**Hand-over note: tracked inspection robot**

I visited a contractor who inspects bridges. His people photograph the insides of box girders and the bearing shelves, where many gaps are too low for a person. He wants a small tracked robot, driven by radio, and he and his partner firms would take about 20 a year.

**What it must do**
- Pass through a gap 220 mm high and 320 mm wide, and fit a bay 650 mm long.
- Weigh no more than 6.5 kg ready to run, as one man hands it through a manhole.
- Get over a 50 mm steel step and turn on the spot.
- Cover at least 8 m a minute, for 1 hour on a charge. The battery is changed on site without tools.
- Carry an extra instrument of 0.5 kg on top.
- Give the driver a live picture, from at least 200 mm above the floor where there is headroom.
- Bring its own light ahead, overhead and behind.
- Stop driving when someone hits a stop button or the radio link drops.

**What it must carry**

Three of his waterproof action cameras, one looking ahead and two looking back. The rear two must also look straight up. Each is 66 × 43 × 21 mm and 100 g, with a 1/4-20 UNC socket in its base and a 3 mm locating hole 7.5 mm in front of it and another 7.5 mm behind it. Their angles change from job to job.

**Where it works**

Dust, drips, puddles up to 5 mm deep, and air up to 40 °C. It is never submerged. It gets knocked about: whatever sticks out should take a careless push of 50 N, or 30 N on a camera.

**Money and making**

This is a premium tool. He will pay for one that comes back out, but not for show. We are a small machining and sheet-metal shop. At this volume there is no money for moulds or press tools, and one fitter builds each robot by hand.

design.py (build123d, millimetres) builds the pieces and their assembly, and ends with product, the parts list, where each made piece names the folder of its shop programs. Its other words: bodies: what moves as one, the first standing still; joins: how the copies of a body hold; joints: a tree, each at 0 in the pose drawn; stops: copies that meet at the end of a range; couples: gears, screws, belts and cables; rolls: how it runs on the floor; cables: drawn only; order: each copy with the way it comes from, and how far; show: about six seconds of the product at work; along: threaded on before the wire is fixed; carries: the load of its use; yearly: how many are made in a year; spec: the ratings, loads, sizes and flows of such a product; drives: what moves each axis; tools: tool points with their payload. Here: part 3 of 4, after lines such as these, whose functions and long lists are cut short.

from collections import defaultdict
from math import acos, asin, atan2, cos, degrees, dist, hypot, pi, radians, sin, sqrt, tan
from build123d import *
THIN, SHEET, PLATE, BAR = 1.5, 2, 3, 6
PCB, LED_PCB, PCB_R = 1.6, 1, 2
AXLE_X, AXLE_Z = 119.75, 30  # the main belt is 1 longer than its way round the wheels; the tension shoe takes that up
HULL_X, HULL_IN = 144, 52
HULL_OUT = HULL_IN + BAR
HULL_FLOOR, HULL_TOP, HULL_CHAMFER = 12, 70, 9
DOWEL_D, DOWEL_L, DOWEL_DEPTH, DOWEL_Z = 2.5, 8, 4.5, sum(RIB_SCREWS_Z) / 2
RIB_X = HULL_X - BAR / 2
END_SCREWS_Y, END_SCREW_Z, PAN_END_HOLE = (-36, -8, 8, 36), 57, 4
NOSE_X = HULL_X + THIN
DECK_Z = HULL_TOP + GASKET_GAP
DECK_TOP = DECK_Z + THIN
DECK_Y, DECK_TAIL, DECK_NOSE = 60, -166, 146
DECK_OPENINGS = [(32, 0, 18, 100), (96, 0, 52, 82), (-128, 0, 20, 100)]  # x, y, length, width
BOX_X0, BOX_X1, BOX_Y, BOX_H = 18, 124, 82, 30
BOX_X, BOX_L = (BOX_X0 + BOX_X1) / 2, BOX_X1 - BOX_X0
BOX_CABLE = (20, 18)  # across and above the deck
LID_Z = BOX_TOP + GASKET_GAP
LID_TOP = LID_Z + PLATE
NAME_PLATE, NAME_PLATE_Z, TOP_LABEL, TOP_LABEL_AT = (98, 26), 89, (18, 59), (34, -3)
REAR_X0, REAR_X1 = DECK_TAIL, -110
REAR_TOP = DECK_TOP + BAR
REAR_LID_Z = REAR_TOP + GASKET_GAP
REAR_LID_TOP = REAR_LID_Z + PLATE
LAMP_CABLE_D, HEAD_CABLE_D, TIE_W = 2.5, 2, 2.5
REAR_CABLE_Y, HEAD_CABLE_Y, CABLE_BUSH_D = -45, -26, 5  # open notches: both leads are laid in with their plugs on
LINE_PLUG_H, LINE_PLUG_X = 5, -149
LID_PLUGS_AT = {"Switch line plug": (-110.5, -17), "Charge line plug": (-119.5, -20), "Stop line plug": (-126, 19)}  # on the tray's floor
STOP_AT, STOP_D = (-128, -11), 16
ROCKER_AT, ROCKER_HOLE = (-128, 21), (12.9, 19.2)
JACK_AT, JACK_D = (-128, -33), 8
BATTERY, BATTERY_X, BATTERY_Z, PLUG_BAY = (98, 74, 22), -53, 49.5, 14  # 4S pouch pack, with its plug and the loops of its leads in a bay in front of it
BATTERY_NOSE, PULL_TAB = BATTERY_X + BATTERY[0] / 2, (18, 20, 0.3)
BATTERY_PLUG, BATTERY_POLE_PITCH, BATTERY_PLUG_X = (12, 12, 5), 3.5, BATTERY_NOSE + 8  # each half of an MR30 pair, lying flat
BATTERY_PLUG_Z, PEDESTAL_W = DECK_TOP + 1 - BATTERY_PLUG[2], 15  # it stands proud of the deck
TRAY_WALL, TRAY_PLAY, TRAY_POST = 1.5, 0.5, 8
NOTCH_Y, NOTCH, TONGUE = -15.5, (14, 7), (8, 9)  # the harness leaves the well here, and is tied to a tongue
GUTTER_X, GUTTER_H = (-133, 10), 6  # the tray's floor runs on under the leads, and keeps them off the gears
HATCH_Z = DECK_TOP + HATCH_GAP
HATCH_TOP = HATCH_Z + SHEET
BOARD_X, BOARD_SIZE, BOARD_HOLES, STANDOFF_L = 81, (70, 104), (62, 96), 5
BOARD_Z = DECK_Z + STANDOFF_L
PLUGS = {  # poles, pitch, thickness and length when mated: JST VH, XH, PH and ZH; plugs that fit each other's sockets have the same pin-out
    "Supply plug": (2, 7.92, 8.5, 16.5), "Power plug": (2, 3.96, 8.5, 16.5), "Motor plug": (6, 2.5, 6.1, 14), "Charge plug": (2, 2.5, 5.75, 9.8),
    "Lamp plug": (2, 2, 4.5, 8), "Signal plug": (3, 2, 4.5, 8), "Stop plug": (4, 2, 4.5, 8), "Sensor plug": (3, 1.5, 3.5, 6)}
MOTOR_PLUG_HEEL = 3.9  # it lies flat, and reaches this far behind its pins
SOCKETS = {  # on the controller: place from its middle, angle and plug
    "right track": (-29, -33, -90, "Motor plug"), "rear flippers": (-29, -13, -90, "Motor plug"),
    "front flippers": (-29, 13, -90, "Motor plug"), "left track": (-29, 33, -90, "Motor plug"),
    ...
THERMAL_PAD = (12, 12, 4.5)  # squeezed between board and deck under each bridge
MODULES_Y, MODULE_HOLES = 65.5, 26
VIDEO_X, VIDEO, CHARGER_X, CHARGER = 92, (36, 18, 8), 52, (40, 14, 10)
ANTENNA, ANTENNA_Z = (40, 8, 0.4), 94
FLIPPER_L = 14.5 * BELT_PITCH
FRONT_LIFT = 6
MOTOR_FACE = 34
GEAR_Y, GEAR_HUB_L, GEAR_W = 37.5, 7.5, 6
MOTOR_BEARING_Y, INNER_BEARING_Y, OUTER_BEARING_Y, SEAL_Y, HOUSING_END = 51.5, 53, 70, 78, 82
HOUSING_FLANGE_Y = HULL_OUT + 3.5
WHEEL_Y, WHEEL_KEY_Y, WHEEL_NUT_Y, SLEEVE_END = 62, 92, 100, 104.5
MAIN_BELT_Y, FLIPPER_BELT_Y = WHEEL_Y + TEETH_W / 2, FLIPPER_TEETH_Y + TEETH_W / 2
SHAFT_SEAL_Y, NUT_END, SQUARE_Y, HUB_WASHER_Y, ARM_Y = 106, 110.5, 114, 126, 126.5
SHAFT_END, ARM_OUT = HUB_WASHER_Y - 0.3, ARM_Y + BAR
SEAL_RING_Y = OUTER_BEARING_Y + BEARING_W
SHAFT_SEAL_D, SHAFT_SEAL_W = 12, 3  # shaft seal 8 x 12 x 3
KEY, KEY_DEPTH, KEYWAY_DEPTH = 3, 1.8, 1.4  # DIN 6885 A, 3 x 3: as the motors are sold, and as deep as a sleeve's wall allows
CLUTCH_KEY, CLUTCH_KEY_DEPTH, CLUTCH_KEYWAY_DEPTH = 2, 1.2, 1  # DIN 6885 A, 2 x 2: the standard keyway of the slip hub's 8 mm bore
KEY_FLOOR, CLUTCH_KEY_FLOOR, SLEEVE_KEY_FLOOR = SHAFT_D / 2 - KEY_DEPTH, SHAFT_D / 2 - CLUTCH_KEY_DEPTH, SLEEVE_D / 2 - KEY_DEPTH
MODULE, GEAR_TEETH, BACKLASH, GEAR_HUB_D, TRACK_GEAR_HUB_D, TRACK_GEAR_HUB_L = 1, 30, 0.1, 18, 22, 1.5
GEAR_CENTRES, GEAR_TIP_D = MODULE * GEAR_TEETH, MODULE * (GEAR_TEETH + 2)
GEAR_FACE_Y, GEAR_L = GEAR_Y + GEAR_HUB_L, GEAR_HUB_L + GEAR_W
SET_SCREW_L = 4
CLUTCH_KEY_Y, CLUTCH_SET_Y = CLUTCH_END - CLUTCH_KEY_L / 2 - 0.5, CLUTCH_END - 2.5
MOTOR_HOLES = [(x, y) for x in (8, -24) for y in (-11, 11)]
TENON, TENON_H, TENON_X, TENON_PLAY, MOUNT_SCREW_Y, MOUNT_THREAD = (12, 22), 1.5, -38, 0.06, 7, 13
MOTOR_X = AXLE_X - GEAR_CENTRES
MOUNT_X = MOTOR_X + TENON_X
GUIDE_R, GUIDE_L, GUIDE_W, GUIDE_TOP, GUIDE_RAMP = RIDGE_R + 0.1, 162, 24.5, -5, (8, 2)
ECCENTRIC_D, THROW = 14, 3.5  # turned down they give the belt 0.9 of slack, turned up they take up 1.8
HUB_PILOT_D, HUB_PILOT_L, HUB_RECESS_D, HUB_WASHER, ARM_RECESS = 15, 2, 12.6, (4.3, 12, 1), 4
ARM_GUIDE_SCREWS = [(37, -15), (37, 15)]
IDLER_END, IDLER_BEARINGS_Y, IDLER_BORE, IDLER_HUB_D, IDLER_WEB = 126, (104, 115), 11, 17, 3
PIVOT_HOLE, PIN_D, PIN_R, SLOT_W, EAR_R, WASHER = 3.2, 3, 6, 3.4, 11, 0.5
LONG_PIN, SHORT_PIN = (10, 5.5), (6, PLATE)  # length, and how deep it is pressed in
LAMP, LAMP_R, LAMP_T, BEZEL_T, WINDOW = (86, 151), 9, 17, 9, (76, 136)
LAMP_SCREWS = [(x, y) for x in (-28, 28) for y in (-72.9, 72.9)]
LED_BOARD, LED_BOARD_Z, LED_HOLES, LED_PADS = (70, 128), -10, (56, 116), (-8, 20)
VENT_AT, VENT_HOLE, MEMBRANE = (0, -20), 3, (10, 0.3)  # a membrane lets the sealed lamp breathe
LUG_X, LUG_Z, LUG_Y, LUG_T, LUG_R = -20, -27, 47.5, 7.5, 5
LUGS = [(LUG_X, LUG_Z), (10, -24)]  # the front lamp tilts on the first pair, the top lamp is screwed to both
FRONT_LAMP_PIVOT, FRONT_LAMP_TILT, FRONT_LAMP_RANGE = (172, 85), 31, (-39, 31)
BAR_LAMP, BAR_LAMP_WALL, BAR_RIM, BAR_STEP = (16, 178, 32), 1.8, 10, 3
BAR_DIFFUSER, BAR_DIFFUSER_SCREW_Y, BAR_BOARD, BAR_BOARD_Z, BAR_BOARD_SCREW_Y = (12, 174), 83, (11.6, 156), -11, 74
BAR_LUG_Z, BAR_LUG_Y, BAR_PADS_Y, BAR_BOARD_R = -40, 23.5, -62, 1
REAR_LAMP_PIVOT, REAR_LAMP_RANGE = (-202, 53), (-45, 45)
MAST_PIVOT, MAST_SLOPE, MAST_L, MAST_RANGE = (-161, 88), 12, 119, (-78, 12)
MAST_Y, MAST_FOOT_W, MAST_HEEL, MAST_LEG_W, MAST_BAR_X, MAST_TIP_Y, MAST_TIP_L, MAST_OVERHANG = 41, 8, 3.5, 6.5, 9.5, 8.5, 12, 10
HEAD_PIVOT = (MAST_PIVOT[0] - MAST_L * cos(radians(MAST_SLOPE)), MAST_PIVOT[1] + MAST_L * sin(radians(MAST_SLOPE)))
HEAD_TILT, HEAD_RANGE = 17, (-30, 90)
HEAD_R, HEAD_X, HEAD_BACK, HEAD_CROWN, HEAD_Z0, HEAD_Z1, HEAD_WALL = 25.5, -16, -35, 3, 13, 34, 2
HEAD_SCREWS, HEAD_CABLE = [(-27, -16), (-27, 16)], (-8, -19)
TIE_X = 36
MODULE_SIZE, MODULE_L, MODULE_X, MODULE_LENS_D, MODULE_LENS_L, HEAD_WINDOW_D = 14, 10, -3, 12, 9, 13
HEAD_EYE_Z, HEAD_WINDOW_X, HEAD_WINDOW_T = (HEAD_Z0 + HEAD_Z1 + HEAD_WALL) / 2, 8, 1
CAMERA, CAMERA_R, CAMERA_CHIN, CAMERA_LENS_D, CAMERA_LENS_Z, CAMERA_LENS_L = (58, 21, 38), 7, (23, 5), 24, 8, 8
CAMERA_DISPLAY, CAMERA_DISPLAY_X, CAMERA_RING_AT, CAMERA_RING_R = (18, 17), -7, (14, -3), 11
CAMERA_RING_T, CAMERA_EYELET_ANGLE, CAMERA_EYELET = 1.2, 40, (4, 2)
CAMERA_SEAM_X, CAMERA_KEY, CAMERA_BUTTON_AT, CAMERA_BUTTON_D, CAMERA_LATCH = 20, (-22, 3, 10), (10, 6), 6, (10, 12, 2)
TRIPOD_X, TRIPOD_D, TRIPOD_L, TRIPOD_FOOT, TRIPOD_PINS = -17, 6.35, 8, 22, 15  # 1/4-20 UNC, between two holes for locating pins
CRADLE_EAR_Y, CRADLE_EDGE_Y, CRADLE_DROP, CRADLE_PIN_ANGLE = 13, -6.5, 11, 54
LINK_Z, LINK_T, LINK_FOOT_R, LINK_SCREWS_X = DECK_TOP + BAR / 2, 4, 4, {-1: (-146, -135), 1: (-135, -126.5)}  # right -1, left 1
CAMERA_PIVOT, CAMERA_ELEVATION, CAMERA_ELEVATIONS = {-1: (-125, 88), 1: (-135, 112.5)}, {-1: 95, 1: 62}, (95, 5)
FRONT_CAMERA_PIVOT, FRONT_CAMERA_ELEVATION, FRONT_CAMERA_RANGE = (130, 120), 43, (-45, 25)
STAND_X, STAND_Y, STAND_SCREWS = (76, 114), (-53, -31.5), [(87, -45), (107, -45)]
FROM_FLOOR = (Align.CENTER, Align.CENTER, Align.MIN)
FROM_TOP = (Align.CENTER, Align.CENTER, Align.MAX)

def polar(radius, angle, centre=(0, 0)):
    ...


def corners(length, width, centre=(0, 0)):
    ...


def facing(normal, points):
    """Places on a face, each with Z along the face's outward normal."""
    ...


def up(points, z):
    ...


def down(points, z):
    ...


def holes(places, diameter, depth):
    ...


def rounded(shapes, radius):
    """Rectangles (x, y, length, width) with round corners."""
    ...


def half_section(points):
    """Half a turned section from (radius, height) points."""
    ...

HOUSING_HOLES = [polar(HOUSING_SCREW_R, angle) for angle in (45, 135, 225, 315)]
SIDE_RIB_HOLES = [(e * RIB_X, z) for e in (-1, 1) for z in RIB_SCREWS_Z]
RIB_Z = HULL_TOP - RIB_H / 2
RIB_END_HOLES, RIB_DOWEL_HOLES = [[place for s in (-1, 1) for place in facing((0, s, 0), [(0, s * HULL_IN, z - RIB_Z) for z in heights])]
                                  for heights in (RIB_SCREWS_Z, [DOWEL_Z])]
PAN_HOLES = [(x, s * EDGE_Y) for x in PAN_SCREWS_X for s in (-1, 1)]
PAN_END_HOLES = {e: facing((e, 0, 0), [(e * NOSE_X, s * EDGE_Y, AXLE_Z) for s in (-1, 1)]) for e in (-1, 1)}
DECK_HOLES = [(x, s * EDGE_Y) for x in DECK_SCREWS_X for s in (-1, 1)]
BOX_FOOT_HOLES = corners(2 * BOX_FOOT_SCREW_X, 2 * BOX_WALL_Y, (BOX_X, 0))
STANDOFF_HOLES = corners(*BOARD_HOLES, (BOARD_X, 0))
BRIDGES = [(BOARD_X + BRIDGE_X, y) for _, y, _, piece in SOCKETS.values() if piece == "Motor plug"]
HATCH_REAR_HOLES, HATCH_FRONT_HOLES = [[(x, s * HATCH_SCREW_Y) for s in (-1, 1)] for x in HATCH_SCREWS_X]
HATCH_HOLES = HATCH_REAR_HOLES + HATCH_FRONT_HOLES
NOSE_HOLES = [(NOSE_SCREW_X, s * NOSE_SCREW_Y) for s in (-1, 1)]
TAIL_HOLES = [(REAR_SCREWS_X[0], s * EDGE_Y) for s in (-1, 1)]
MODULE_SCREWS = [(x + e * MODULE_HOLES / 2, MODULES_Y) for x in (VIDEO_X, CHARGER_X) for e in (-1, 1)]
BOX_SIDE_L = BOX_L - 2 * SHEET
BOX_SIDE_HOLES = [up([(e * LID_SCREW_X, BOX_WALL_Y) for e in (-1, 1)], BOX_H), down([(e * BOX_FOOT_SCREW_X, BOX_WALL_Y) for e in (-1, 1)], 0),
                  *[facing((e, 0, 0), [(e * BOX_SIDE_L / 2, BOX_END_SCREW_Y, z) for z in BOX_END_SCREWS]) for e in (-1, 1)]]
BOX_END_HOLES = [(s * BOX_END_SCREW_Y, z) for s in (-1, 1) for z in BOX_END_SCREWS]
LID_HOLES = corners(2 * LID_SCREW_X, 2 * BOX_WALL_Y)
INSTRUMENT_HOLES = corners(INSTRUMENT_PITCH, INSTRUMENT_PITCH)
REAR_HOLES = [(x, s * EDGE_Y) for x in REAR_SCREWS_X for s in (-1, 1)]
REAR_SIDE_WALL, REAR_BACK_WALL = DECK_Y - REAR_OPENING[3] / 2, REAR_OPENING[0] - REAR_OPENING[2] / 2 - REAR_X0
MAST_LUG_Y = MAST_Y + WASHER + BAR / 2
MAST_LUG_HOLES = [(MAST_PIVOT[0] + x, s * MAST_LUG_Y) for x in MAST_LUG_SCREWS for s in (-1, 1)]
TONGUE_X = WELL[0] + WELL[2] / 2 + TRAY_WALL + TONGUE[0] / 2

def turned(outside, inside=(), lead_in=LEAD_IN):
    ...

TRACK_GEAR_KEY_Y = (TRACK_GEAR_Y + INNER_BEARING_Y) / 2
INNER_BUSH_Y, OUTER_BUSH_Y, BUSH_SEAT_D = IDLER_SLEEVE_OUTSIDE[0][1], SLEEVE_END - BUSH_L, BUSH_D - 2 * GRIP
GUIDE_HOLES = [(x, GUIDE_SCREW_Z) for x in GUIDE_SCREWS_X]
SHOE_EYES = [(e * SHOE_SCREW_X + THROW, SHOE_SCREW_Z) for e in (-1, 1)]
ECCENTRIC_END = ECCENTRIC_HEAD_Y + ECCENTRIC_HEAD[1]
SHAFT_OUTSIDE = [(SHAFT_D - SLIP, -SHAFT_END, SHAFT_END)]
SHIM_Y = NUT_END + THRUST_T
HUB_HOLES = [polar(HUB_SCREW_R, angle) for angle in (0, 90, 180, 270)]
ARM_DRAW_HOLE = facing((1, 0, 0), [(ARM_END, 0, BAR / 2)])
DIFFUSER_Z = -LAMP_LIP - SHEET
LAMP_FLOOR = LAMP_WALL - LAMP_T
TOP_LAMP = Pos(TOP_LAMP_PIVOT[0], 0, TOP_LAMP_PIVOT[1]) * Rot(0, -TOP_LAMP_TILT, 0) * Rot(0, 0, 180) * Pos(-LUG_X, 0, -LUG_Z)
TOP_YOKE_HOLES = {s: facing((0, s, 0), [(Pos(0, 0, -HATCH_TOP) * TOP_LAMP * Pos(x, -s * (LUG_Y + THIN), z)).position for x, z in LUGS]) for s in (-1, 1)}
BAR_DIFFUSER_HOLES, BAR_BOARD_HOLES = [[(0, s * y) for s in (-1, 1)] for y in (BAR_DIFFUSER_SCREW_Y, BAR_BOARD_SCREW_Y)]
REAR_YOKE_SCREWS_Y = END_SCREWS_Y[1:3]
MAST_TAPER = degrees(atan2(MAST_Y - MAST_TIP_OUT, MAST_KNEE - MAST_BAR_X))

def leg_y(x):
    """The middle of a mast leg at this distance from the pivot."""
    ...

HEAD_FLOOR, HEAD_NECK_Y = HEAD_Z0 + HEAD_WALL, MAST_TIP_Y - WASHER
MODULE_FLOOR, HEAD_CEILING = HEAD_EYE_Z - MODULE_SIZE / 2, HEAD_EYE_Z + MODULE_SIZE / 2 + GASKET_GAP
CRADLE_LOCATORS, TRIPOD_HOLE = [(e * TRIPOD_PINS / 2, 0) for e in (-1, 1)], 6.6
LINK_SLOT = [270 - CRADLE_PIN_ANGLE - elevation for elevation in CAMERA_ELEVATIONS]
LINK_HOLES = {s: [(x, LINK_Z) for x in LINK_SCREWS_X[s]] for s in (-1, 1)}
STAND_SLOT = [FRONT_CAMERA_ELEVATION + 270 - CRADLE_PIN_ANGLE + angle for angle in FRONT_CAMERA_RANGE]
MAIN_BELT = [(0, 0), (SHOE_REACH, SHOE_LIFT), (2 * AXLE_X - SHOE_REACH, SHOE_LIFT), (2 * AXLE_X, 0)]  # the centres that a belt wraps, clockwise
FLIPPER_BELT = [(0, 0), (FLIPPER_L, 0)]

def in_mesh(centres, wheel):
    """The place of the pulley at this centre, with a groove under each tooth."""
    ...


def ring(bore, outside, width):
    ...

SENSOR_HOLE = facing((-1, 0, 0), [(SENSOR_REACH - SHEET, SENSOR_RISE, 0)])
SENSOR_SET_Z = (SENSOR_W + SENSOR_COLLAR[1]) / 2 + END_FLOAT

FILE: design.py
def make_pull_tab():
    """Stuck to the pack's front face; its free end lies over the top."""
    length, width, film = PULL_TAB
    top = BATTERY[2] + 1
    with BuildPart() as part:
        with Locations((0, 0, top)):
            Box(film, width, length, align=(Align.MIN, Align.CENTER, Align.MAX))
            Box(length, width, film, align=(Align.MAX, Align.CENTER, Align.MAX))
    return part.part


def make_battery_plug():
    """One half of the pair; they meet at y = 0."""
    with BuildPart() as part:
        Box(*BATTERY_PLUG, align=(Align.CENTER, Align.MIN, Align.MIN))
        chamfer(part.edges().filter_by(Axis.Y).group_by(Axis.Z)[-1], 1.5)
    return part.part


def mated_plug(poles, pitch, thickness, length):
    """A header with its keyed plug pushed home; the wires leave along Z."""
    width = (poles - 1) * pitch + 3.9
    with BuildPart() as part:
        Box(width, thickness, 0.7 * length, align=FROM_FLOOR)
        Box(width - 0.8, thickness - 1.4, length, align=FROM_FLOOR)
        Box(pitch, thickness / 2, 0.85 * length, align=(Align.CENTER, Align.MIN, Align.MIN))
    return part.part


def line_plug(length, width):
    """A wire-to-wire pair, mated, that lies along X."""
    with BuildPart() as part:
        Box(length, width - 0.8, LINE_PLUG_H - 0.4, align=FROM_FLOOR)
        Box(length / 2, width, LINE_PLUG_H, align=(Align.MIN, Align.CENTER, Align.MIN))
    return part.part


def cased_module(size):
    with BuildPart() as part:
        extrude(rounded([(0, 0, *size[:2])], 2), size[2])
        holes(down([(e * MODULE_HOLES / 2, 0) for e in (-1, 1)], 0), 3, 6)
    return part.part


def make_video_transmitter():
    with BuildPart() as part:
        add(cased_module(VIDEO))
        with Locations((VIDEO[0] / 2 - 5, 0, VIDEO[2])):
            Cylinder(2.5, 20, align=FROM_FLOOR)
    return part.part


def make_thermal_pad():
    with BuildPart() as part:
        with BuildSketch():
            Rectangle(*THERMAL_PAD[:2])
        extrude(amount=THERMAL_PAD[2])
    return part.part


def make_antenna():
    with BuildPart() as part:
        extrude(rounded([(0, 0, *ANTENNA[:2])], 1), ANTENNA[2])
    return part.part


def make_stop_button():
    with BuildPart() as part:
        revolve(turned([(STOP_D - 2, -24, -9), (STOP_D, -9, 0), (STOP_D + 3, 0, 2), (STOP_D - 4, 2, 5), (STOP_D + 6, 5, 11)]), Axis.Z)
        fillet(part.edges().filter_by(GeomType.CIRCLE).group_by(Axis.Z)[-1], 0.3)
    return part.part


def make_rocker_switch():
    with BuildPart() as part:
        Box(21, 15, 2, align=FROM_FLOOR)
        Box(19, 12.7, 11, align=FROM_TOP)
        with GridLocations(19, 0, 2, 1):
            Box(3, 6, 10, align=FROM_TOP, mode=Mode.SUBTRACT)
        with BuildSketch(Plane.XZ):  # two sprung arms catch under the lid
            Polygon((8.8, -10), (9.5, -10), (10, -PLATE), (9.3, -PLATE), align=None)
            mirror(about=Plane.YZ)
        extrude(amount=2.5, both=True)
        with BuildSketch(Plane.XZ):
            Polygon((-8.3, 2), (8.3, 2), (8.3, 5), (0, 3.1), (-8.3, 3.1), align=None)
        extrude(amount=5, both=True)
        with GridLocations(7, 0, 2, 1):
            Box(0.8, 4.8, 17, align=FROM_TOP)
    return part.part


def make_charge_socket():
    with BuildPart() as part:
        revolve(half_section([(0, -13), (3.25, -13), (3.25, -8), (4, -8), (4, 0), (5, 0), (5, 2), (2.85, 2), (2.85, -7), (1, -7), (1, 1), (0, 1)]), Axis.Z)
    return part.part


def make_socket_cap():
    with BuildPart() as part:
        revolve(half_section([(0, 3.5), (0, 2), (1.5, 2), (1.5, -2), (2.95, -2), (2.95, 2), (5.5, 2), (5.5, 3), (5, 3.5)]), Axis.Z)
    return part.part


def make_head_camera():
    with BuildPart() as part:
        Box(MODULE_SIZE, MODULE_SIZE, MODULE_L, align=FROM_TOP)
        Cylinder(MODULE_LENS_D / 2, MODULE_LENS_L, align=FROM_FLOOR)
    return part.part


CAMERA_NOSE = Plane((CAMERA[0] / 2, 0, CAMERA_LENS_Z), z_dir=(1, 0, 0))
CAMERA_RING = Plane((CAMERA_RING_AT[0], CAMERA[1] / 2, CAMERA_RING_AT[1]), x_dir=(1, 0, 0), z_dir=(0, 1, 0))


def make_camera_case():
    """X is the line of sight."""
    length, width, height = CAMERA
    with BuildPart() as part:
        with BuildSketch(Plane.YZ):
            RectangleRounded(width, height, CAMERA_R)
        extrude(amount=length / 2, both=True)
        fillet(part.edges().group_by(Axis.X)[0], 4)
        with BuildSketch(Plane.YZ.offset(CAMERA_SEAM_X)):  # the seam of the front door
            Rectangle(2 * width, 2 * height)
            RectangleRounded(width - 1, height - 1, CAMERA_R - 0.5, mode=Mode.SUBTRACT)
        extrude(amount=0.6, mode=Mode.SUBTRACT)
        with BuildSketch(Plane.YZ.offset(length / 2)):  # the latch of the front door, and its slider
            with Locations((0, -height / 4 - CAMERA_CHIN[1])):
                RectangleRounded(width - 2, height / 2, CAMERA_R - 2)
        extrude(amount=-CAMERA_CHIN[0])
        with Locations((length / 2, 0, 1 - height / 2 - CAMERA_CHIN[1])):
            Box(*CAMERA_LATCH[:2], CAMERA_LATCH[2] + 1, align=(Align.MAX, Align.CENTER, Align.MAX))
        with Locations((TRIPOD_X, 0, -height / 2)):  # the tripod foot
            Box(TRIPOD_FOOT, width - 6, CAMERA_R, align=FROM_FLOOR)
        with Locations(CAMERA_NOSE):  # the lens barrel
            Cylinder(CAMERA_LENS_D / 2 - 2, CAMERA_LENS_L / 2, align=FROM_FLOOR)
        with Locations((0, 0, height / 2 - 1)):  # a button on top, one beside the display, and the record key
            Cylinder(CAMERA_BUTTON_D / 2, 2, align=FROM_FLOOR)
        with Locations(*facing((0, -1, 0), [(CAMERA_BUTTON_AT[0], -width / 2, CAMERA_BUTTON_AT[1])])):
            Cylinder(CAMERA_BUTTON_D / 2, 1, align=FROM_FLOOR)
        with BuildSketch(Plane.XY.offset(height / 2 - 1)):
            add(rounded([(CAMERA_KEY[0], 0, *CAMERA_KEY[1:])], 1))
        extrude(amount=2)
        with Locations((CAMERA_DISPLAY_X, -width / 2, 0)):
            Box(CAMERA_DISPLAY[0], 2, CAMERA_DISPLAY[1], mode=Mode.SUBTRACT)
        with Locations(CAMERA_RING):  # the eyelet that the carrying ring hangs in
            with Locations(polar(CAMERA_RING_R - CAMERA_RING_T / 2, CAMERA_EYELET_ANGLE)):
                Cylinder(CAMERA_EYELET[0] / 2, 2 * CAMERA_EYELET[1])
            add(make_camera_ring(), mode=Mode.SUBTRACT)
        holes(down([(TRIPOD_X, 0)], -height / 2), TRIPOD_D, 6.5)
        holes(down([(TRIPOD_X + x, y) for x, y in CRADLE_LOCATORS], -height / 2), PIN_D + 0.1, SHORT_PIN[0] - PLATE + 1)
    return part.part


def make_camera_port():
    rim, half = CAMERA_LENS_D / 2, CAMERA_LENS_L / 2
    with BuildPart() as part:
        with BuildSketch(Plane.XZ):
            with BuildLine():
                Polyline((0, 2 * half), (0, half), (rim, half), (rim, 2 * half - 1), (rim - 2, 2 * half - 1), (rim - 2.5, 2 * half - 2))
                ThreePointArc((rim - 2.5, 2 * half - 2), (rim / 2 - 1, 2 * half - 0.5), (0, 2 * half))
            make_face()
        revolve(axis=Axis.Z)
    return part.part


def make_camera_display():
    with BuildPart() as part:
        Box(CAMERA_DISPLAY[0], 1, CAMERA_DISPLAY[1], align=(Align.CENTER, Align.MIN, Align.CENTER))
    return part.part


def make_camera_ring():
    with BuildPart() as part:
        add(ring(2 * (CAMERA_RING_R - CAMERA_RING_T), 2 * CAMERA_RING_R, CAMERA_RING_T))
    return part.part


# ================================================================ where each copy sits, and in which order it goes in
PLACES, BODIES, JOINS, GROUPS = defaultdict(list), defaultdict(list, hull=[]), [], []
JOINTS, COUPLES, DRIVES, STOPS, TRACKS = [], [], [], [], []
SIDE_NAME = {-1: "right", 1: "left"}
ACROSS, LIFTING = [0, 1, 0], [0, -1, 0]
FLIP = Rot(180, 0, 0)


def copy(piece, place, body="hull"):
    PLACES[piece].append(place)
    name = f"{piece}-{len(PLACES[piece])}"
    BODIES[body].append(name)
    return name


def point(place, local=(0, 0, 0)):
    return [round(v, 3) for v in (place * Pos(*local)).position]


def way(place, local=(0, 0, 1)):
    return [round(v, 5) for v in (place * Pos(*local)).position - place.position]


def across(side, x, y, z):
    """A place whose Z points to the right (-1) or left (1)."""
    return Pos(x, y, z) * Rot(-90 * side, 0, 0)


def pitched(pivot, angle, y=0):
    """A place at (x, z) whose X rises by this angle."""
    return Pos(pivot[0], y, pivot[1]) * Rot(0, -angle, 0)

class Bench:
    """The steps that build one sub-assembly."""

    def __init__(self, name, body="hull"):
        self.name, self.body, self.steps = name, body, []

    def bring(self, copies, direction=(0, 0, 1), travel=30, **how):
        self.steps.append({"put": copies, **({"from": list(direction), "travel": travel} if self.steps and not how else how)})

    def put(self, piece, place, local=(0, 0, 1), travel=30, body=None, join=None, **how):
        name = copy(piece, place, body or self.body)
        self.bring([name], way(place, local), travel, **how)
        if join:
            JOINS.append([name, *join])
        return name

    def screws(self, piece, frame, places, body=None):
        names = [copy(piece, frame * place, body or self.body) for place in places]
        self.bring(names, way(frame * places[0]), int(piece[-2:]) + 2 if piece.endswith(("30", "40")) else 22)
        return names

    def bearing(self, piece, place, local, seat, inner_body, travel=30):
        outer, inner = copy(f"{piece} outer", place, self.body), copy(f"{piece} inner", place, inner_body)
        self.bring([outer, inner], way(place, local), travel)
        JOINS.append([outer, seat, "press"])

    def fit(self, other, direction=(0, 0, 1), travel=60, **how):
        GROUPS.append({"group": other.name, "steps": other.steps})
        self.bring([f"@{other.name}"], direction, travel, **how)


def hinge(name, place, on="hull", axis=ACROSS, **more):
    JOINTS.append({"name": name, "type": "hinge", "on": on, "moves": name, "at": point(place), "axis": axis, **more})


def friction_washer(bench, face, seat):
    """A self-adhesive nylon washer, stuck on this face before the hinge is put together."""
    return bench.put("Friction washer", face, travel=5, join=(seat, "glue"))


def clamp_ear(bench, face, thickness, fastener, body):
    """A screw, with its wave washer captive on it, draws an ear of this thickness onto the nylon washer on this face."""
    pair = Bench(f"hinge screw {len(PLACES['Wave washer']) + 1}", body)
    pair.put(fastener, face * Pos(0, 0, 2 * WASHER + thickness))
    pair.put("Wave washer", face * Pos(0, 0, WASHER + thickness), (0, 0, -1), 14)
    bench.fit(pair, way(face), 13)


def stop_pin(bench, face, angle, size, seat, body, local=(0, 0, 1)):
    """Pressed into the piece behind this face, at an angle from +x toward +z about the pivot."""
    (x, z), (length, depth) = polar(PIN_R, angle), size
    return bench.put(f"Stop pin {PIN_D}x{length}", Pos(x, 0, z) * face * Pos(0, 0, -depth), local, 12, body, (seat, "press"))


def fix(bench, piece, places, seat, join, travel=10):
    """Several small parts that go into or onto one piece from the same side."""
    names = [copy(piece, place, bench.body) for place in places]
    bench.bring(names, way(places[0]), travel)
    JOINS.extend([name, seat, join] for name in names)


def inserts(bench, faces, seat):
    fix(bench, "Insert", faces, seat, "press")  # knurled, and melted in with a hot tip


def gasket(bench, piece, place, cover, screws, spacer="Gasket spacer"):
    """Self-adhesive foam under a cover, and a spacer bonded to the cover in each of its screw holes."""
    fix(bench, spacer, down(screws, place.position.Z), cover, "glue", 5)
    bench.put(piece, place, (0, 0, -1), join=(cover, "glue"))


def hand_hinge(name, face, angles, clamped, stopped, on="hull"):
    hinge(name, face, on, LIFTING, range=list(angles), holds_by=clamped)
    STOPS.extend({"joint": name, "at": angle, "between": stopped} for angle in angles)


# ---------------------------------------------------------------- the two sides; each is the other turned half round
def side_frame(side):
    """X along the hull toward this side's track motor, Y up, Z outward."""
    return Rot(0, 0, 90 + 90 * side) * Rot(90, 0, 0)


def corner(side, end):
    return side_frame(side) * Pos(end * AXLE_X, AXLE_Z, 0)


def flipper_pair(side, end):
    return "front flippers" if side * end < 0 else "rear flippers"


def flipper_frame(side, end):
    lift = FRONT_LIFT if side * end < 0 else 0
    return corner(side, end) * Rot(0, 0, lift if end > 0 else 180 - lift)


def wheel_body(side, end):
    return f"{SIDE_NAME[side]} track" if end > 0 else f"{SIDE_NAME[side]} return wheel"


def motor_frame(side, end):
    return corner(side, end) * Rot(0, 0, 90 - 90 * end) * Pos(-GEAR_CENTRES, 0, MOTOR_FACE)


def gear_lift(side):
    return FRONT_LIFT if side > 0 else 0


SIDES, SLEEVES, WHEELS, PULLEYS, PINIONS, DRIVEN_GEARS = {}, {}, {}, {}, {}, {}


def on_key(top, station):
    """A set screw that bears on a key whose top lies at this radius."""
    return facing((1, 0, 0), [(top + SET_SCREW_L, 0, station)])


def main_belt_frame(side):
    return corner(side, -1) * Pos(0, 0, MAIN_BELT_Y)


def flipper_belt_frame(side, end):
    return flipper_frame(side, end) * Pos(0, 0, FLIPPER_BELT_Y)


def build_motor(side, end, joint):
    frame, rotor, kind = motor_frame(side, end), f"{joint} motor", "Track" if end > 0 else "Flipper"
    turned_on = frame * Rot(0, 0, 180 / GEAR_TEETH if end > 0 else gear_lift(side))
    bench = Bench(f"{joint} drive")
    bench.put("Motor mount", frame)
    case, shaft = copy(f"{kind} motor", frame), copy(f"{kind} motor shaft", turned_on, rotor)
    bench.bring([case, shaft], way(frame, (0, 0, -1)))
    bench.screws("Countersunk screw", frame, up(MOTOR_HOLES, PLATE))
    gear = turned_on * Pos(0, 0, GEAR_Y - MOTOR_FACE) * (Pos() if end > 0 else Pos(0, 0, GEAR_L) * FLIP)
    PINIONS[joint] = bench.put("Gear", gear, (0, 0, end), body=rotor)
    bench.screws("Set screw M4x4", gear, on_key(KEY_FLOOR + KEY, GEAR_HUB_L / 2), rotor)
    hinge(rotor, frame)
    DRIVES.append({"joint": joint, "by": [case, shaft], "brake": True,
                   **({"rated": 1.2, "peak": 1.9, "speed": 360} if end > 0 else {"rated": 4, "peak": 5.5, "speed": 60})})
    return bench


def build_sleeve(side, end):
    axle, body = corner(side, end), wheel_body(side, end)
    bench = Bench(f"{body} sleeve", body)
    tube = SLEEVES[side, end] = bench.put("Drive sleeve" if end > 0 else "Idler sleeve", axle)
    bench.put("Bush", axle * Pos(0, 0, OUTER_BUSH_Y), join=(tube, "press"))
    if end > 0:
        bench.put("Key", axle * Pos(SLEEVE_KEY_FLOOR, 0, TRACK_GEAR_KEY_Y), (1, 0, 0), 5, join=(tube, "press"))
        DRIVEN_GEARS[body] = bench.put("Track gear", axle, travel=70)
    else:
        bench.put("Bush", axle * Pos(0, 0, INNER_BUSH_Y), (0, 0, -1), join=(tube, "press"))
    return bench


def build_wheel(side, end):
    body = wheel_body(side, end)
    bench = Bench(f"{body} wheel", body)
    hub = WHEELS[side, end] = bench.put("Track wheel", corner(side, end))
    places = {"main": main_belt_frame(side) * in_mesh(MAIN_BELT, MAIN_BELT[-1 if end > 0 else 0]), "flipper": flipper_belt_frame(side, end) * in_mesh(FLIPPER_BELT, FLIPPER_BELT[0])}
    for (track, place), turn in zip(places.items(), (-1, 1)):
        PULLEYS[side, end, track] = bench.put("Pulley", place, (0, 0, turn), join=(hub, "press"))
    return bench


def build_side(side):
    frame, outward, inward = side_frame(side), (0, side, 0), (0, -side, 0)
    bench = Bench(f"{SIDE_NAME[side]} side")
    plate = SIDES[side] = bench.put("Side plate", frame * Pos(0, 0, HULL_IN))
    for end in (1, -1):
        axle, body = corner(side, end), wheel_body(side, end)
        joint = body if end > 0 else flipper_pair(side, end)
        housing = Bench(f"{body} housing")
        seat = housing.put("Bearing housing", axle)
        housing.bearing("Sleeve bearing", axle * Pos(0, 0, INNER_BEARING_Y), (0, 0, -1), seat, body)
        bench.fit(housing, outward)
        bench.screws("Countersunk screw", axle, up(HOUSING_HOLES, HOUSING_FLANGE_Y))
        bench.fit(build_sleeve(side, end), inward)
        bench.put("Bearing spacer", axle, travel=50, body=body)
        bench.bearing("Sleeve bearing", axle * Pos(0, 0, OUTER_BEARING_Y), (0, 0, 1), seat, body, 40)
        bench.put("Seal ring", axle * Pos(0, 0, SEAL_RING_Y), travel=35, body=body)
        bench.put("Lip seal", axle * Pos(0, 0, SEAL_Y), join=(seat, "press"))
        hinge(body, axle)
        bench.bearing("Shaft bearing", frame * Pos(end * MOTOR_X, AXLE_Z, MOTOR_BEARING_Y), (0, 0, -1), plate, f"{joint} motor")
        bench.fit(build_motor(side, end, joint), inward)
        bench.screws("Screw M4x16", frame, up([(end * MOUNT_X, AXLE_Z + j * MOUNT_SCREW_Y) for j in (-1, 1)], HULL_OUT))
        if end > 0:
            COUPLES.append({"follows": f"{body} motor", "drive": body, "ratio": -1, "between": [PINIONS[body], DRIVEN_GEARS[body]]})
    return bench


def fit_wheel(robot, side, end):
    """It goes on after the rib screws, which its flanges hide. The nut's thread and the faces that it clamps get anaerobic sealant;
    its seal is led over the shaft's square on a mounting sleeve."""
    axle, body, outward = corner(side, end), wheel_body(side, end), (0, side, 0)
    robot.put("Key", axle * Pos(SLEEVE_KEY_FLOOR, 0, WHEEL_KEY_Y), (1, 0, 0), 5, body, (SLEEVES[side, end], "press"))
    robot.fit(build_wheel(side, end), outward, 80)
    bench = Bench(f"{body} nut with seal", body)
    holder = bench.put("Seal nut", axle)
    bench.put("Shaft seal", axle * Pos(0, 0, SHAFT_SEAL_Y + SHAFT_SEAL_W) * FLIP, travel=15, join=(holder, "press"))  # its lip faces the dirt
    robot.fit(bench, outward, 40)


def fit_main_track(robot, side):
    frame = side_frame(side) * Pos(0, AXLE_Z, HULL_OUT)
    robot.put("Track guide", frame, travel=80)
    robot.screws("Washer M3", frame, up(GUIDE_HOLES, GUIDE_W))
    robot.screws("Screw M3x30", frame, up(GUIDE_HOLES, GUIDE_W + WASHER))
    robot.put("Tension shoe", frame, travel=80)
    robot.bring([copy("Eccentric", frame * Pos(*eye)) for eye in SHOE_EYES], way(frame))
    robot.screws("Screw M4x40", frame, up([(x - THROW, y) for x, y in SHOE_EYES], ECCENTRIC_END))
    track = robot.put("Main belt", main_belt_frame(side), in_place="wound")  # laid on open with the shoe down, closed by its pin joint, and tensioned to 40 N
    COUPLES.append({"follows": wheel_body(side, -1), "drive": wheel_body(side, 1), "between": [PULLEYS[side, end, "main"] for end in (-1, 1)], "belt": track})
    TRACKS.extend([wheel_body(side, end), WHEELS[side, end]] for end in (1, -1))


def build_flipper_shaft(side):
    """The shaft whose gear lies on this side."""
    pair, frame, middle = flipper_pair(side, -1), corner(side, -1) * Rot(0, 0, 90 - gear_lift(side)), corner(-side, 1)
    bench = Bench(f"{pair} shaft", pair)
    shaft = bench.put("Flipper shaft", frame)
    bench.put("Clutch key", frame * Pos(CLUTCH_KEY_FLOOR, 0, CLUTCH_KEY_Y), (1, 0, 0), 5, join=(shaft, "press"))
    clutch = Bench(f"{pair} clutch", pair)
    clutch.put("Slip hub", frame)
    DRIVEN_GEARS[pair] = clutch.put("Clutch gear", frame, (0, 0, -1))
    clutch.put("Slip hub nut", frame * Pos(0, 0, GEAR_Y) * FLIP)
    bench.fit(clutch, way(frame), 110)
    bench.screws("Set screw M3x4", frame, on_key(CLUTCH_KEY_FLOOR + CLUTCH_KEY, CLUTCH_SET_Y))
    bench.bring([copy("Angle sensor", middle), copy("Angle sensor rotor", middle, pair)], way(middle), 140)
    bench.screws("Set screw M4x4", middle, facing((1, 0, 0), [(SHAFT_OUTSIDE[0][0] / 2 + SET_SCREW_L, 0, SENSOR_SET_Z)]))
    hinge(pair, frame, axis=LIFTING if side > 0 else ACROSS, range=[-180, 180])
    return bench


def fit_flipper(robot, side, end):
    pair, frame, outward = flipper_pair(side, end), flipper_frame(side, end), (0, side, 0)
    idler_body = f"{SIDE_NAME[side]} {pair[:-9]} idler"
    robot.put("Thrust washer", frame * Pos(0, 0, NUT_END), body=pair)
    robot.put("Shim", frame * Pos(0, 0, SHIM_Y), body=pair)
    robot.put("Flipper hub", frame, body=pair)
    robot.put("Washer M4", frame * Pos(0, 0, HUB_WASHER_Y), body=pair)
    robot.screws("Screw M4x10", frame, up([(0, 0)], HUB_WASHER_Y + HUB_WASHER[2]), pair)

    tip = frame * Pos(FLIPPER_L, 0, 0)
    idler = Bench(f"{idler_body} on its axle", idler_body)
    wheel = idler.put("Idler wheel", tip)
    pulley = idler.put("Pulley", flipper_belt_frame(side, end) * in_mesh(FLIPPER_BELT, FLIPPER_BELT[1]), (0, 0, -1), join=(wheel, "press"))
    for y, turn in zip(IDLER_BEARINGS_Y, (-1, 1)):
        idler.bearing("Idler bearing", tip * Pos(0, 0, y), (0, 0, turn), wheel, pair)
    idler.put("Idler axle", tip, body=pair)
    idler.put("Washer M3", tip * Pos(0, 0, IDLER_BEARINGS_Y[0]) * FLIP, body=pair)
    idler.screws("Screw M3x6", tip, down([(0, 0)], IDLER_BEARINGS_Y[0] - WASHER), pair)

    # The endless belt is hung over idler and guide from their open side, and goes onto the wheel with the arm while the idler is drawn back.
    arm = Bench(f"{SIDE_NAME[side]} {pair[:-1]}", pair)
    plate = frame * Pos(0, 0, ARM_Y)
    arm.put("Flipper arm", plate)
    arm.put("Flipper guide", plate, (0, 0, -1))
    arm.screws("Tapping screw 2.9x16", plate, up(ARM_GUIDE_SCREWS, BAR))
    arm.fit(idler, (0, -side, 0))
    arm.screws("Draw screw", plate, ARM_DRAW_HOLE)
    arm.put("Flange nut", tip * Pos(0, 0, ARM_OUT))
    track = arm.put("Flipper belt", flipper_belt_frame(side, end), (0, 0, -1))
    robot.fit(arm, outward)
    robot.screws("Screw M3x12", plate, up(HUB_HOLES, BAR), pair)
    hinge(idler_body, tip, on=pair)
    COUPLES.append({"follows": idler_body, "drive": wheel_body(side, end), "between": [pulley, PULLEYS[side, end, "flipper"]], "belt": track})


# ---------------------------------------------------------------- lamps, mast and cameras
HERE = Location()
FRONT_LAMP = pitched(FRONT_LAMP_PIVOT, -FRONT_LAMP_TILT) * Pos(-LUG_X, 0, -LUG_Z)
REAR_LAMP = pitched(REAR_LAMP_PIVOT, 90) * Pos(0, 0, -BAR_LUG_Z)
MAST = pitched(MAST_PIVOT, 180 - MAST_SLOPE)
HEAD = pitched(HEAD_PIVOT, -HEAD_TILT)


def build_lamp(name, frame, body, lugs):
    bench = Bench(name, body)
    shell = bench.put("Lamp shell", frame)
    for s in (-1, 1):
        inserts(bench, [frame * across(s, x, s * LUG_Y, z) for x, z in lugs], shell)
    bench.put("Lamp cable tie", frame * Pos(*LED_PADS, LAMP_FLOOR), in_place="tied")
    bench.put("Vent membrane", frame * Pos(*VENT_AT, LAMP_FLOOR), join=(shell, "glue"))
    bench.put("LED board", frame * Pos(0, 0, LED_BOARD_Z))
    bench.screws("Tapping screw 2.2x6.5", frame, up(corners(*LED_HOLES), LED_BOARD_Z + LED_PCB))
    diffuser = bench.put("Diffuser", frame * Pos(0, 0, DIFFUSER_Z), join=(shell, "glue"))
    bench.put("Lamp bezel", frame, join=(diffuser, "glue"))
    bench.screws("Tapping screw 2.2x13", frame, down(LAMP_SCREWS, -LAMP_T))
    return bench, shell


def fit_lamps(robot):
    yoke = robot.put("Front yoke", Pos(NOSE_X, 0, 0), (1, 0, 0))
    robot.screws("Screw M3x8", HERE, facing((1, 0, 0), [(NOSE_X + SHEET, y, END_SCREW_Z) for y in END_SCREWS_Y]))
    lamp, shell = build_lamp("front lamp unit", FRONT_LAMP, "front lamp", LUGS[:1])
    faces = [across(s, FRONT_LAMP_PIVOT[0], s * LUG_Y, FRONT_LAMP_PIVOT[1]) for s in (-1, 1)]
    washers = [friction_washer(lamp, face, shell) for face in faces]
    robot.fit(lamp, way(FRONT_LAMP))
    for face in faces:
        clamp_ear(robot, face, SHEET, "Thumb screw M3x8", "front lamp")
    hand_hinge("front lamp", face, FRONT_LAMP_RANGE, [washers[1], yoke], [shell, yoke])

    yoke = robot.put("Rear yoke", Pos(-NOSE_X, 0, 0), (-1, 0, 0))
    robot.screws("Screw M3x10", HERE, facing((-1, 0, 0), [(-NOSE_X - PLATE, y, END_SCREW_Z) for y in REAR_YOKE_SCREWS_Y]))
    lamp = Bench("rear lamp unit", "rear lamp")
    shell = lamp.put("Rear lamp shell", REAR_LAMP)
    faces = [across(s, REAR_LAMP_PIVOT[0], s * BAR_LUG_Y, REAR_LAMP_PIVOT[1]) for s in (-1, 1)]
    for face in faces:
        inserts(lamp, [face], shell)
    washers = [friction_washer(lamp, face, shell) for face in faces]
    lamp.put("Lamp cable tie", REAR_LAMP * Pos(0, BAR_PADS_Y, BAR_LAMP_WALL - BAR_LAMP[2]), in_place="tied")
    lamp.put("Rear LED board", REAR_LAMP * Pos(0, 0, BAR_BOARD_Z))
    lamp.screws("Tapping screw 2.2x6.5", REAR_LAMP, up(BAR_BOARD_HOLES, BAR_BOARD_Z + PCB))
    lamp.put("Rear diffuser", REAR_LAMP * Pos(0, 0, -SHEET), join=(shell, "glue"))
    lamp.screws("Tapping screw 2.2x6.5", REAR_LAMP, up(BAR_DIFFUSER_HOLES, 0))
    robot.fit(lamp, (-1, 0, 0))
    for face in faces:
        clamp_ear(robot, face, PLATE, "Thumb screw M3x8", "rear lamp")
    hand_hinge("rear lamp", face, REAR_LAMP_RANGE, [washers[1], yoke], [shell, yoke])


def fit_mast(robot, lugs):
    frame = Bench("mast with washers", "mast")
    mast = frame.put("Mast", MAST)
    feet = [across(s, MAST_PIVOT[0], s * MAST_Y, MAST_PIVOT[1]) for s in (-1, 1)]
    washers = [friction_washer(frame, face, mast) for face in feet]
    robot.fit(frame, way(MAST, (0, 0, -1)), 30)
    for face in feet:
        pin = stop_pin(robot, face, 180 - MAST_SLOPE, LONG_PIN, mast, "mast")
        clamp_ear(robot, face, BAR, "Mast knob", "mast")
    hand_hinge("mast", face, MAST_RANGE, [washers[1], lugs[1]], [pin, lugs[1]])
    robot.put("Cable tie", MAST * Pos(TIE_X, -leg_y(TIE_X), 0) * Rot(0, 0, MAST_TAPER), body="mast", join=(mast, "tie"), in_place="tied")
    head = Bench("head unit", "head")
    shell = head.put("Head shell", HEAD)
    faces = {s: across(s, HEAD_PIVOT[0], s * HEAD_NECK_Y, HEAD_PIVOT[1]) for s in (-1, 1)}
    for face in faces.values():
        inserts(head, [face], shell)
    washers = [friction_washer(head, face, shell) for face in faces.values()]
    head.put("Head window", HEAD * Pos(HEAD_WINDOW_X, 0, HEAD_EYE_Z) * Rot(0, 90, 0), join=(shell, "glue"))
    head.put("Head camera", HEAD * Pos(MODULE_X, 0, HEAD_EYE_Z) * Rot(0, 90, 0), (-1, 0, 0))
    head.put("Head cable tie", HEAD * Pos(*HEAD_CABLE, HEAD_FLOOR), in_place="tied")
    cover = Bench("head lid with pad", "head")
    lid = cover.put("Head lid", HEAD)
    cover.put("Head pad", HEAD * Pos(MODULE_X - MODULE_L / 2, 0, HEAD_CEILING), (0, 0, -1), join=(lid, "glue"))
    head.fit(cover, way(HEAD))
    head.screws("Tapping screw 2.2x9.5", HEAD, down(HEAD_SCREWS, HEAD_Z0))
    robot.fit(head, way(HEAD))
    for s, fastener in ((-1, "Hinge screw"), (1, "Thumb screw M3x12")):
        pin = stop_pin(robot, across(-s, HEAD_PIVOT[0], s * MAST_TIP_Y, HEAD_PIVOT[1]), 180 - MAST_SLOPE, LONG_PIN, mast, "mast", (0, 0, -1))
        clamp_ear(robot, faces[s], MAST_LEG_W, fastener, "head")
    hand_hinge("head", HEAD, HEAD_RANGE, [washers[1], mast], [pin, shell], "mast")


def fit_camera(robot, name, pivot, bracket_y, thickness, heading, elevation, slot, bracket):
    """A camera on its cradle, to the right of a bracket's face; heading 0 looks forward, 180 back. The bracket's slot lies between two angles."""
    face = across(1, pivot[0], bracket_y - WASHER, pivot[1])
    foot = Pos(pivot[0], bracket_y - WASHER - CRADLE_EAR_Y, pivot[1]) * Rot(0, 0, heading) * Rot(0, -elevation, 0) * Pos(0, 0, CRADLE_DROP)
    seat, frame = foot * Rot(0, 0, heading), foot * Pos(-TRIPOD_X, 0, CAMERA[2] / 2)
    pin_angle = 270 - CRADLE_PIN_ANGLE + (-elevation if heading else elevation)
    bench = Bench(f"{name} unit", name)
    cradle = bench.put("Camera cradle", seat)
    fix(bench, f"Stop pin {PIN_D}x{SHORT_PIN[0]}", [seat * place for place in up(CRADLE_LOCATORS, -PLATE)], cradle, "press")
    pin = stop_pin(bench, face, pin_angle, SHORT_PIN, cradle, name)
    washer = friction_washer(bench, face, cradle)
    camera = Bench(f"{name} in its case", name)
    case = copy("Camera case", frame, name)
    fittings = [copy("Camera port", frame * CAMERA_NOSE.location, name), copy("Camera display", frame * Pos(CAMERA_DISPLAY_X, -CAMERA[1] / 2, 0), name),
                copy("Camera ring", frame * CAMERA_RING.location, name)]
    camera.bring([case, *fittings])
    JOINS.extend([fitting, case, "glue"] for fitting in fittings)  # the camera is sold with these fixed to its case
    bench.fit(camera, way(frame), 20)
    bench.screws("Tripod screw", seat, down([(0, 0)], -PLATE))
    robot.fit(bench, path=[[0, -PLATE - 1, 0], [0, 0, 60]])
    clamp_ear(robot, face, thickness, "Thumb screw M3x8", name)
    hand_hinge(name, face, [angle - pin_angle for angle in slot], [washer, bracket], [pin, bracket])


def fit_cameras(robot, stand):
    fit_camera(robot, "front camera", FRONT_CAMERA_PIVOT, STAND_Y[1] - PLATE, PLATE, 0, FRONT_CAMERA_ELEVATION, STAND_SLOT, stand)
    for s, piece in ((-1, "Camera bracket"), (1, "Camera link")):
        middle = s * (DECK_Y + LINK_T / 2)
        link = robot.put(piece, Pos(0, middle, 0) * Rot(90, 0, 0), (0, 0, -s))
        robot.screws("Screw M3x10", HERE, facing((0, s, 0), [(x, s * (DECK_Y + LINK_T), z) for x, z in LINK_HOLES[s]]))
        fit_camera(robot, f"{SIDE_NAME[s]} camera", CAMERA_PIVOT[s], middle - LINK_T / 2, LINK_T, 180, CAMERA_ELEVATION[s], LINK_SLOT, link)


# ---------------------------------------------------------------- deck and covers
def build_deck():
    """The harness is laid into the tray's gutters here, before the deck goes onto the hull."""
    bench = Bench("deck with box")
    deck = bench.put("Deck", Pos(0, 0, DECK_Z))
    fix(bench, "Clinch nut", down(TAIL_HOLES + NOSE_HOLES, DECK_Z), deck, "press")
    bench.screws("Screw M3x6", HERE, up(NOSE_HOLES, DECK_TOP))
    for place in up(STANDOFF_HOLES, DECK_Z):
        bench.put("Standoff", place, (0, 0, -1), 12, join=(deck, "press"))
    fix(bench, "Thermal pad", up(BRIDGES, DECK_TOP), deck, "glue")
    bench.put("Video transmitter", Pos(VIDEO_X, MODULES_Y, DECK_TOP))
    bench.put("Charger", Pos(CHARGER_X, MODULES_Y, DECK_TOP))
    bench.screws("Screw M3x6", HERE, down(MODULE_SCREWS, DECK_Z))
    for s in (-1, 1):
        frame, wall = Pos(BOX_X, 0, DECK_TOP) * Rot(0, 0, 90 - 90 * s), Bench(f"{SIDE_NAME[s]} box side")
        side = wall.put("Box side", frame)
        for places in BOX_SIDE_HOLES:
            inserts(wall, [frame * place for place in places], side)
        if s < 0:
            wall.put("Antenna", across(1, BOX_X, SHEET - BOX_Y, ANTENNA_Z), join=(side, "glue"))
            wall.put("Name plate", across(-1, BOX_X, -BOX_Y, NAME_PLATE_Z), join=(side, "glue"))
        bench.fit(wall, (0, s, 0))
        JOINS.append([side, deck, "glue"])
    bench.screws("Screw M3x6", HERE, down(BOX_FOOT_HOLES, DECK_Z))
    gasket(bench, "Deck gasket", Pos(0, 0, DECK_Z), deck, DECK_HOLES)
    well = Bench("battery well")
    tray = well.put("Battery tray", Pos(0, 0, DECK_Z))
    inserts(well, up(HATCH_HOLES, DECK_Z), tray)
    bench.fit(well, (0, 0, -1))
    JOINS.append([tray, deck, "glue"])
    bench.put("Harness tie", Pos(TONGUE_X, NOTCH_Y, BATTERY_Z - TRAY_WALL / 2) * FLIP, join=(tray, "tie"), in_place="tied")
    for e in (-1, 1):
        frame = Plane((BOX_X + e * BOX_SIDE_L / 2, 0, DECK_TOP), x_dir=(0, e, 0), z_dir=(e, 0, 0)).location
        wall = Bench(f"box end {e + 2}")
        plate = wall.put("Box end", frame)
        wall.put("Lamp grommet", frame * Pos(*BOX_CABLE), travel=8, join=(plate, "snap"))
        wall.put("Lamp cable tie", frame * Pos(*BOX_CABLE, -1 - TIE_W), in_place="tied")
        bench.fit(wall)
        bench.screws("Screw M3x6", frame, up(BOX_END_HOLES, SHEET))
        JOINS.append([plate, deck, "glue"])
    return bench, deck, tray


def plug_frame(socket):
    """On the controller's top face; the wires leave along Z."""
    x, y, angle, piece = SOCKETS[socket]
    frame = Pos(BOARD_X + x, y, BOARD_Z + PCB) * Rot(0, 0, angle)
    return frame * Pos(0, MOTOR_PLUG_HEEL, PLUGS[piece][2] / 2) * Rot(90, 0, 0) if piece == "Motor plug" else frame


def build_controller():
    bench = Bench("controller with plugs")
    board = bench.put("Controller", Pos(BOARD_X, 0, BOARD_Z))
    plugs = [copy(piece, plug_frame(socket)) for socket, (*_, piece) in SOCKETS.items()]
    bench.bring(plugs, (0, 0, 1), 10)
    JOINS.extend([plug, board, "solder"] for plug in plugs)
    return bench


def fit_battery(robot, tray):
    pack = Bench("battery with tab")
    cells = pack.put("Battery", Pos(BATTERY_X, 0, BATTERY_Z))
    pack.put("Pull tab", Pos(BATTERY_NOSE, 0, BATTERY_Z), join=(cells, "glue"))
    robot.fit(pack)
    for angle in (180, 0):
        robot.put("Battery plug", Pos(BATTERY_PLUG_X, 0, BATTERY_PLUG_Z) * Rot(0, 0, angle), join=(tray, "rests"))
    cover = Bench("battery hatch with gasket")
    hatch = cover.put("Battery hatch", Pos(0, 0, HATCH_Z))
    gasket(cover, "Hatch gasket", Pos(0, 0, HATCH_Z), hatch, HATCH_HOLES, "Hatch spacer")
    cover.put("Battery pad", Pos(BATTERY_X, 0, HATCH_Z), (0, 0, -1), join=(hatch, "glue"))
    robot.fit(cover)
    robot.screws("Thumb screw M3x12", HERE, up(HATCH_FRONT_HOLES, HATCH_TOP))
    lamp = Bench("top lamp on its yoke")
    lamp.put("Top yoke", Pos(0, 0, HATCH_TOP))
    lamp.fit(build_lamp("top lamp unit", TOP_LAMP, "hull", LUGS)[0])
    for places in TOP_YOKE_HOLES.values():
        lamp.screws("Screw M3x6", Pos(0, 0, HATCH_TOP), places)
    robot.fit(lamp)
    robot.screws("Hatch knob", HERE, up(HATCH_REAR_HOLES, HATCH_TOP + THIN))


REAR_CABLE_Z = REAR_TOP - CABLE_BUSH_D / 2


def fit_rear_frame(robot, deck, tray):
    frame = robot.put("Rear frame", Pos(0, 0, DECK_TOP), join=(deck, "glue"))
    for y, bush, tie, plug in ((REAR_CABLE_Y, "Cable bush", "Lamp cable tie", "Lamp line plug"), (HEAD_CABLE_Y, "Head grommet", "Head cable tie", "Head line plug")):
        inside = Pos(REAR_X0 + REAR_BACK_WALL, y, REAR_CABLE_Z) * Rot(0, 90, 0)
        robot.put(bush, inside * FLIP, (-1, 0, 0), 10, join=(frame, "glue"))
        robot.put(tie, inside, in_place="tied")
        robot.put(plug, Pos(LINE_PLUG_X, y, DECK_TOP), join=(deck, "glue"))
    for plug, (x, y) in LID_PLUGS_AT.items():  # mated above the frame, with the rear lid held beside it, and stowed with their loops
        robot.put(plug, Pos(x, y, BATTERY_Z) * Rot(0, 0, 90), join=(tray, "rests"), path=[[0, 0, GUTTER_H + 1], [DECK_OPENINGS[-1][0] - x, 0, 0], [0, 0, 40]])


def build_lid():
    bench = Bench("lid with stand")
    lid = bench.put("Lid", Pos(BOX_X, 0, LID_Z))
    gasket(bench, "Lid gasket", Pos(BOX_X, 0, LID_Z), lid, [(BOX_X + x, y) for x, y in LID_HOLES])
    bench.screws("Screw M3x8", Pos(BOX_X, 0, 0), up(INSTRUMENT_HOLES, LID_TOP))  # they blank the instrument's screw points
    bench.screws("Lock nut M3", Pos(BOX_X, 0, 0), down(INSTRUMENT_HOLES, LID_Z))
    bench.put("Top label", Pos(*TOP_LABEL_AT, LID_TOP), join=(lid, "glue"))
    stand = bench.put("Camera stand", Pos(0, 0, LID_TOP))
    for fastener, at in zip(("Thumb screw M3x12", "Screw M3x12"), STAND_SCREWS):
        bench.screws(fastener, HERE, up([at], LID_TOP + PLATE))
    bench.screws("Lock nut M3", HERE, down(STAND_SCREWS, LID_Z))
    return bench, stand

def build_rear_lid():
    bench, lugs = Bench("rear lid with switches"), {}
    lid = bench.put("Rear lid", Pos(0, 0, REAR_LID_Z))
    for s in (-1, 1):
        lugs[s] = bench.put("Mast lug", Pos(MAST_PIVOT[0], s * MAST_LUG_Y, MAST_PIVOT[1]) * Rot(90, 0, 0), (0, 1, 0))
    bench.screws("Screw M3x8", HERE, down(MAST_LUG_HOLES, REAR_LID_Z))
    bench.put("Stop button", Pos(*STOP_AT, REAR_LID_TOP))
    bench.screws("Stop button nut", HERE, down([STOP_AT], REAR_LID_Z))
    socket = bench.put("Charge socket", Pos(*JACK_AT, REAR_LID_TOP))
    bench.screws("Socket nut", HERE, down([JACK_AT], REAR_LID_Z))
    bench.put("Socket cap", Pos(*JACK_AT, REAR_LID_TOP), travel=8, join=(socket, "press"))
    bench.put("Main switch", Pos(*ROCKER_AT, REAR_LID_TOP) * Rot(0, 0, 90), join=(lid, "snap"))
    gasket(bench, "Rear gasket", Pos(0, 0, REAR_LID_Z), lid, REAR_HOLES)
    return bench, lugs


def build_robot():
    """Track gears and seal lips are greased; the flipper gears, beside their slip hubs, get an air-drying MoS2 film instead. Screws into metal get threadlocker.
    Pan, box, rear frame, diffusers and the lamps' leads are bedded in silicone sealant."""
    robot, ribs = Bench("robot"), []
    robot.fit(build_side(-1))
    for e in (-1, 1):
        frame, bench = Pos(e * RIB_X, 0, RIB_Z), Bench(f"rib {e + 2} with dowels")
        ribs.append(bench.put("Cross rib", frame))
        for place in RIB_DOWEL_HOLES:
            bench.put("Dowel", frame * place * Pos(0, 0, -DOWEL_DEPTH), travel=10, join=(ribs[-1], "press"))
        robot.fit(bench, (0, 1, 0), 10)
    robot.screws("Screw M3x12", side_frame(-1), up(SIDE_RIB_HOLES, HULL_OUT))
    for side in (-1, 1):
        robot.fit(build_flipper_shaft(side), (0, 1, 0), 200)
        robot.screws("Screw M3x6", corner(-side, 1), SENSOR_HOLE)
    robot.fit(build_side(1), (0, 1, 0), 140)
    robot.screws("Screw M3x12", side_frame(1), up(SIDE_RIB_HOLES, HULL_OUT))
    for side in (-1, 1):
        pair = flipper_pair(side, -1)
        COUPLES.append({"follows": f"{pair} motor", "drive": pair, "ratio": side, "between": [PINIONS[pair], DRIVEN_GEARS[pair]]})
    pan = robot.put("Belly pan", HERE, (0, 0, -1), 70)
    JOINS.extend([pan, piece, "glue"] for piece in (*SIDES.values(), *ribs))
    robot.screws("Screw M3x8", HERE, down(PAN_HOLES, HULL_FLOOR - THIN))
    robot.screws("Screw M3x6", HERE, PAN_END_HOLES[1])
    robot.screws("Screw M3x6", HERE, PAN_END_HOLES[-1] + facing((-1, 0, 0), [(-NOSE_X, y, END_SCREW_Z) for y in END_SCREWS_Y if y not in REAR_YOKE_SCREWS_Y]))
    for side in (-1, 1):
        for end in (1, -1):
            fit_wheel(robot, side, end)
        fit_main_track(robot, side)
        for end in (-1, 1):
            fit_flipper(robot, side, end)
    top, deck, tray = build_deck()
    robot.fit(top)
    robot.screws("Screw M3x8", HERE, up([hole for hole in DECK_HOLES if hole not in REAR_HOLES], DECK_TOP))
    robot.fit(build_controller())
    robot.screws("Screw M3x6", HERE, up(STANDOFF_HOLES, BOARD_Z + PCB))
    fit_rear_frame(robot, deck, tray)
    rear_lid, lugs = build_rear_lid()
    robot.fit(rear_lid)
    robot.screws("Screw M3x14", HERE, up(TAIL_HOLES, REAR_LID_TOP))
    robot.screws("Screw M3x18", HERE, up([hole for hole in DECK_HOLES if hole in REAR_HOLES], REAR_LID_TOP))
    fit_battery(robot, tray)
    fit_lamps(robot)
    lid, stand = build_lid()
    robot.fit(lid)
    robot.screws("Screw M3x10", Pos(BOX_X, 0, 0), up(LID_HOLES, LID_TOP))
    fit_mast(robot, lugs)
    fit_cameras(robot, stand)
    return GROUPS + robot.steps


ORDER = build_robot()


# ================================================================ cables
def lead(diameter, *stations, finish="black rubber"):
    """A cable through (body, point) stations, with round bends at the corners."""
    radius, spots = 3.15 * diameter, [Vector(at) for _, at in stations]
    ways = [(b - a).normalized() for a, b in zip(spots, spots[1:])]
    through = [(stations[0][0], spots[0], ways[0])]
    for (body, _), at, before, after in zip(stations[1:], spots[1:], ways, ways[1:]):
        reach = radius * tan(radians(before.get_angle(after) / 2))
        middle = at + (after - before).normalized() * (hypot(radius, reach) - radius)
        through += [(body, at - before * reach, before), (body, middle, (before + after).normalized()), (body, at + after * reach, after)]
    kept = [through[0], *[b for a, b in zip(through, through[1:]) if min((b[1] - at).length for at in (a[1], spots[-1])) > 1], (stations[-1][0], spots[-1], ways[-1])]
    return {"d": diameter, "finish": finish, "through": [[body, [round(v, 2) for v in at], [round(v, 3) for v in to]] for body, at, to in kept]}


def on(body, *points):
    return [(body, at) for at in points]


def to_socket(socket, height, aside=0):
    """Over at this height and down into an upright plug."""
    x, y, z = point(plug_frame(socket), (aside, 0, PLUGS[SOCKETS[socket][3]][3]))
    return on("hull", (x, y, height), (x, y, z))


def up_into_box(socket, lane_y, height, aside=0):
    """Along a gutter beside the battery, up through the deck and over into a socket."""
    return on("hull", (RISER_X, lane_y, LANE_Z), (RISER_X, lane_y, height)) + to_socket(socket, height, aside)


MOTOR_CABLE_D, POWER_CORE_D, SIGNAL_CABLE_D, FINE_CORE_D = 4.5, 2.4, 2, 1.2
LANES_Y, LANE_Z, RISER_X, LOW_ARCH, HIGH_ARCH = (42.5, 45.5, 48.5), 51, 34, 94, 102
BOX_CABLE_Z, CHARGER_TOP = DECK_TOP + BOX_CABLE[1], DECK_TOP + CHARGER[2]
SWITCH_TAB_Z, STOP_TAB_Z, JACK_TAB_Z = REAR_LID_TOP - 15, REAR_LID_TOP - 21, REAR_LID_TOP - 12
BAY_LOOP_Y, PACK_LEAD_Z, SWITCH_POLE_PITCH = 35.5, BATTERY_Z + 4.5, 5
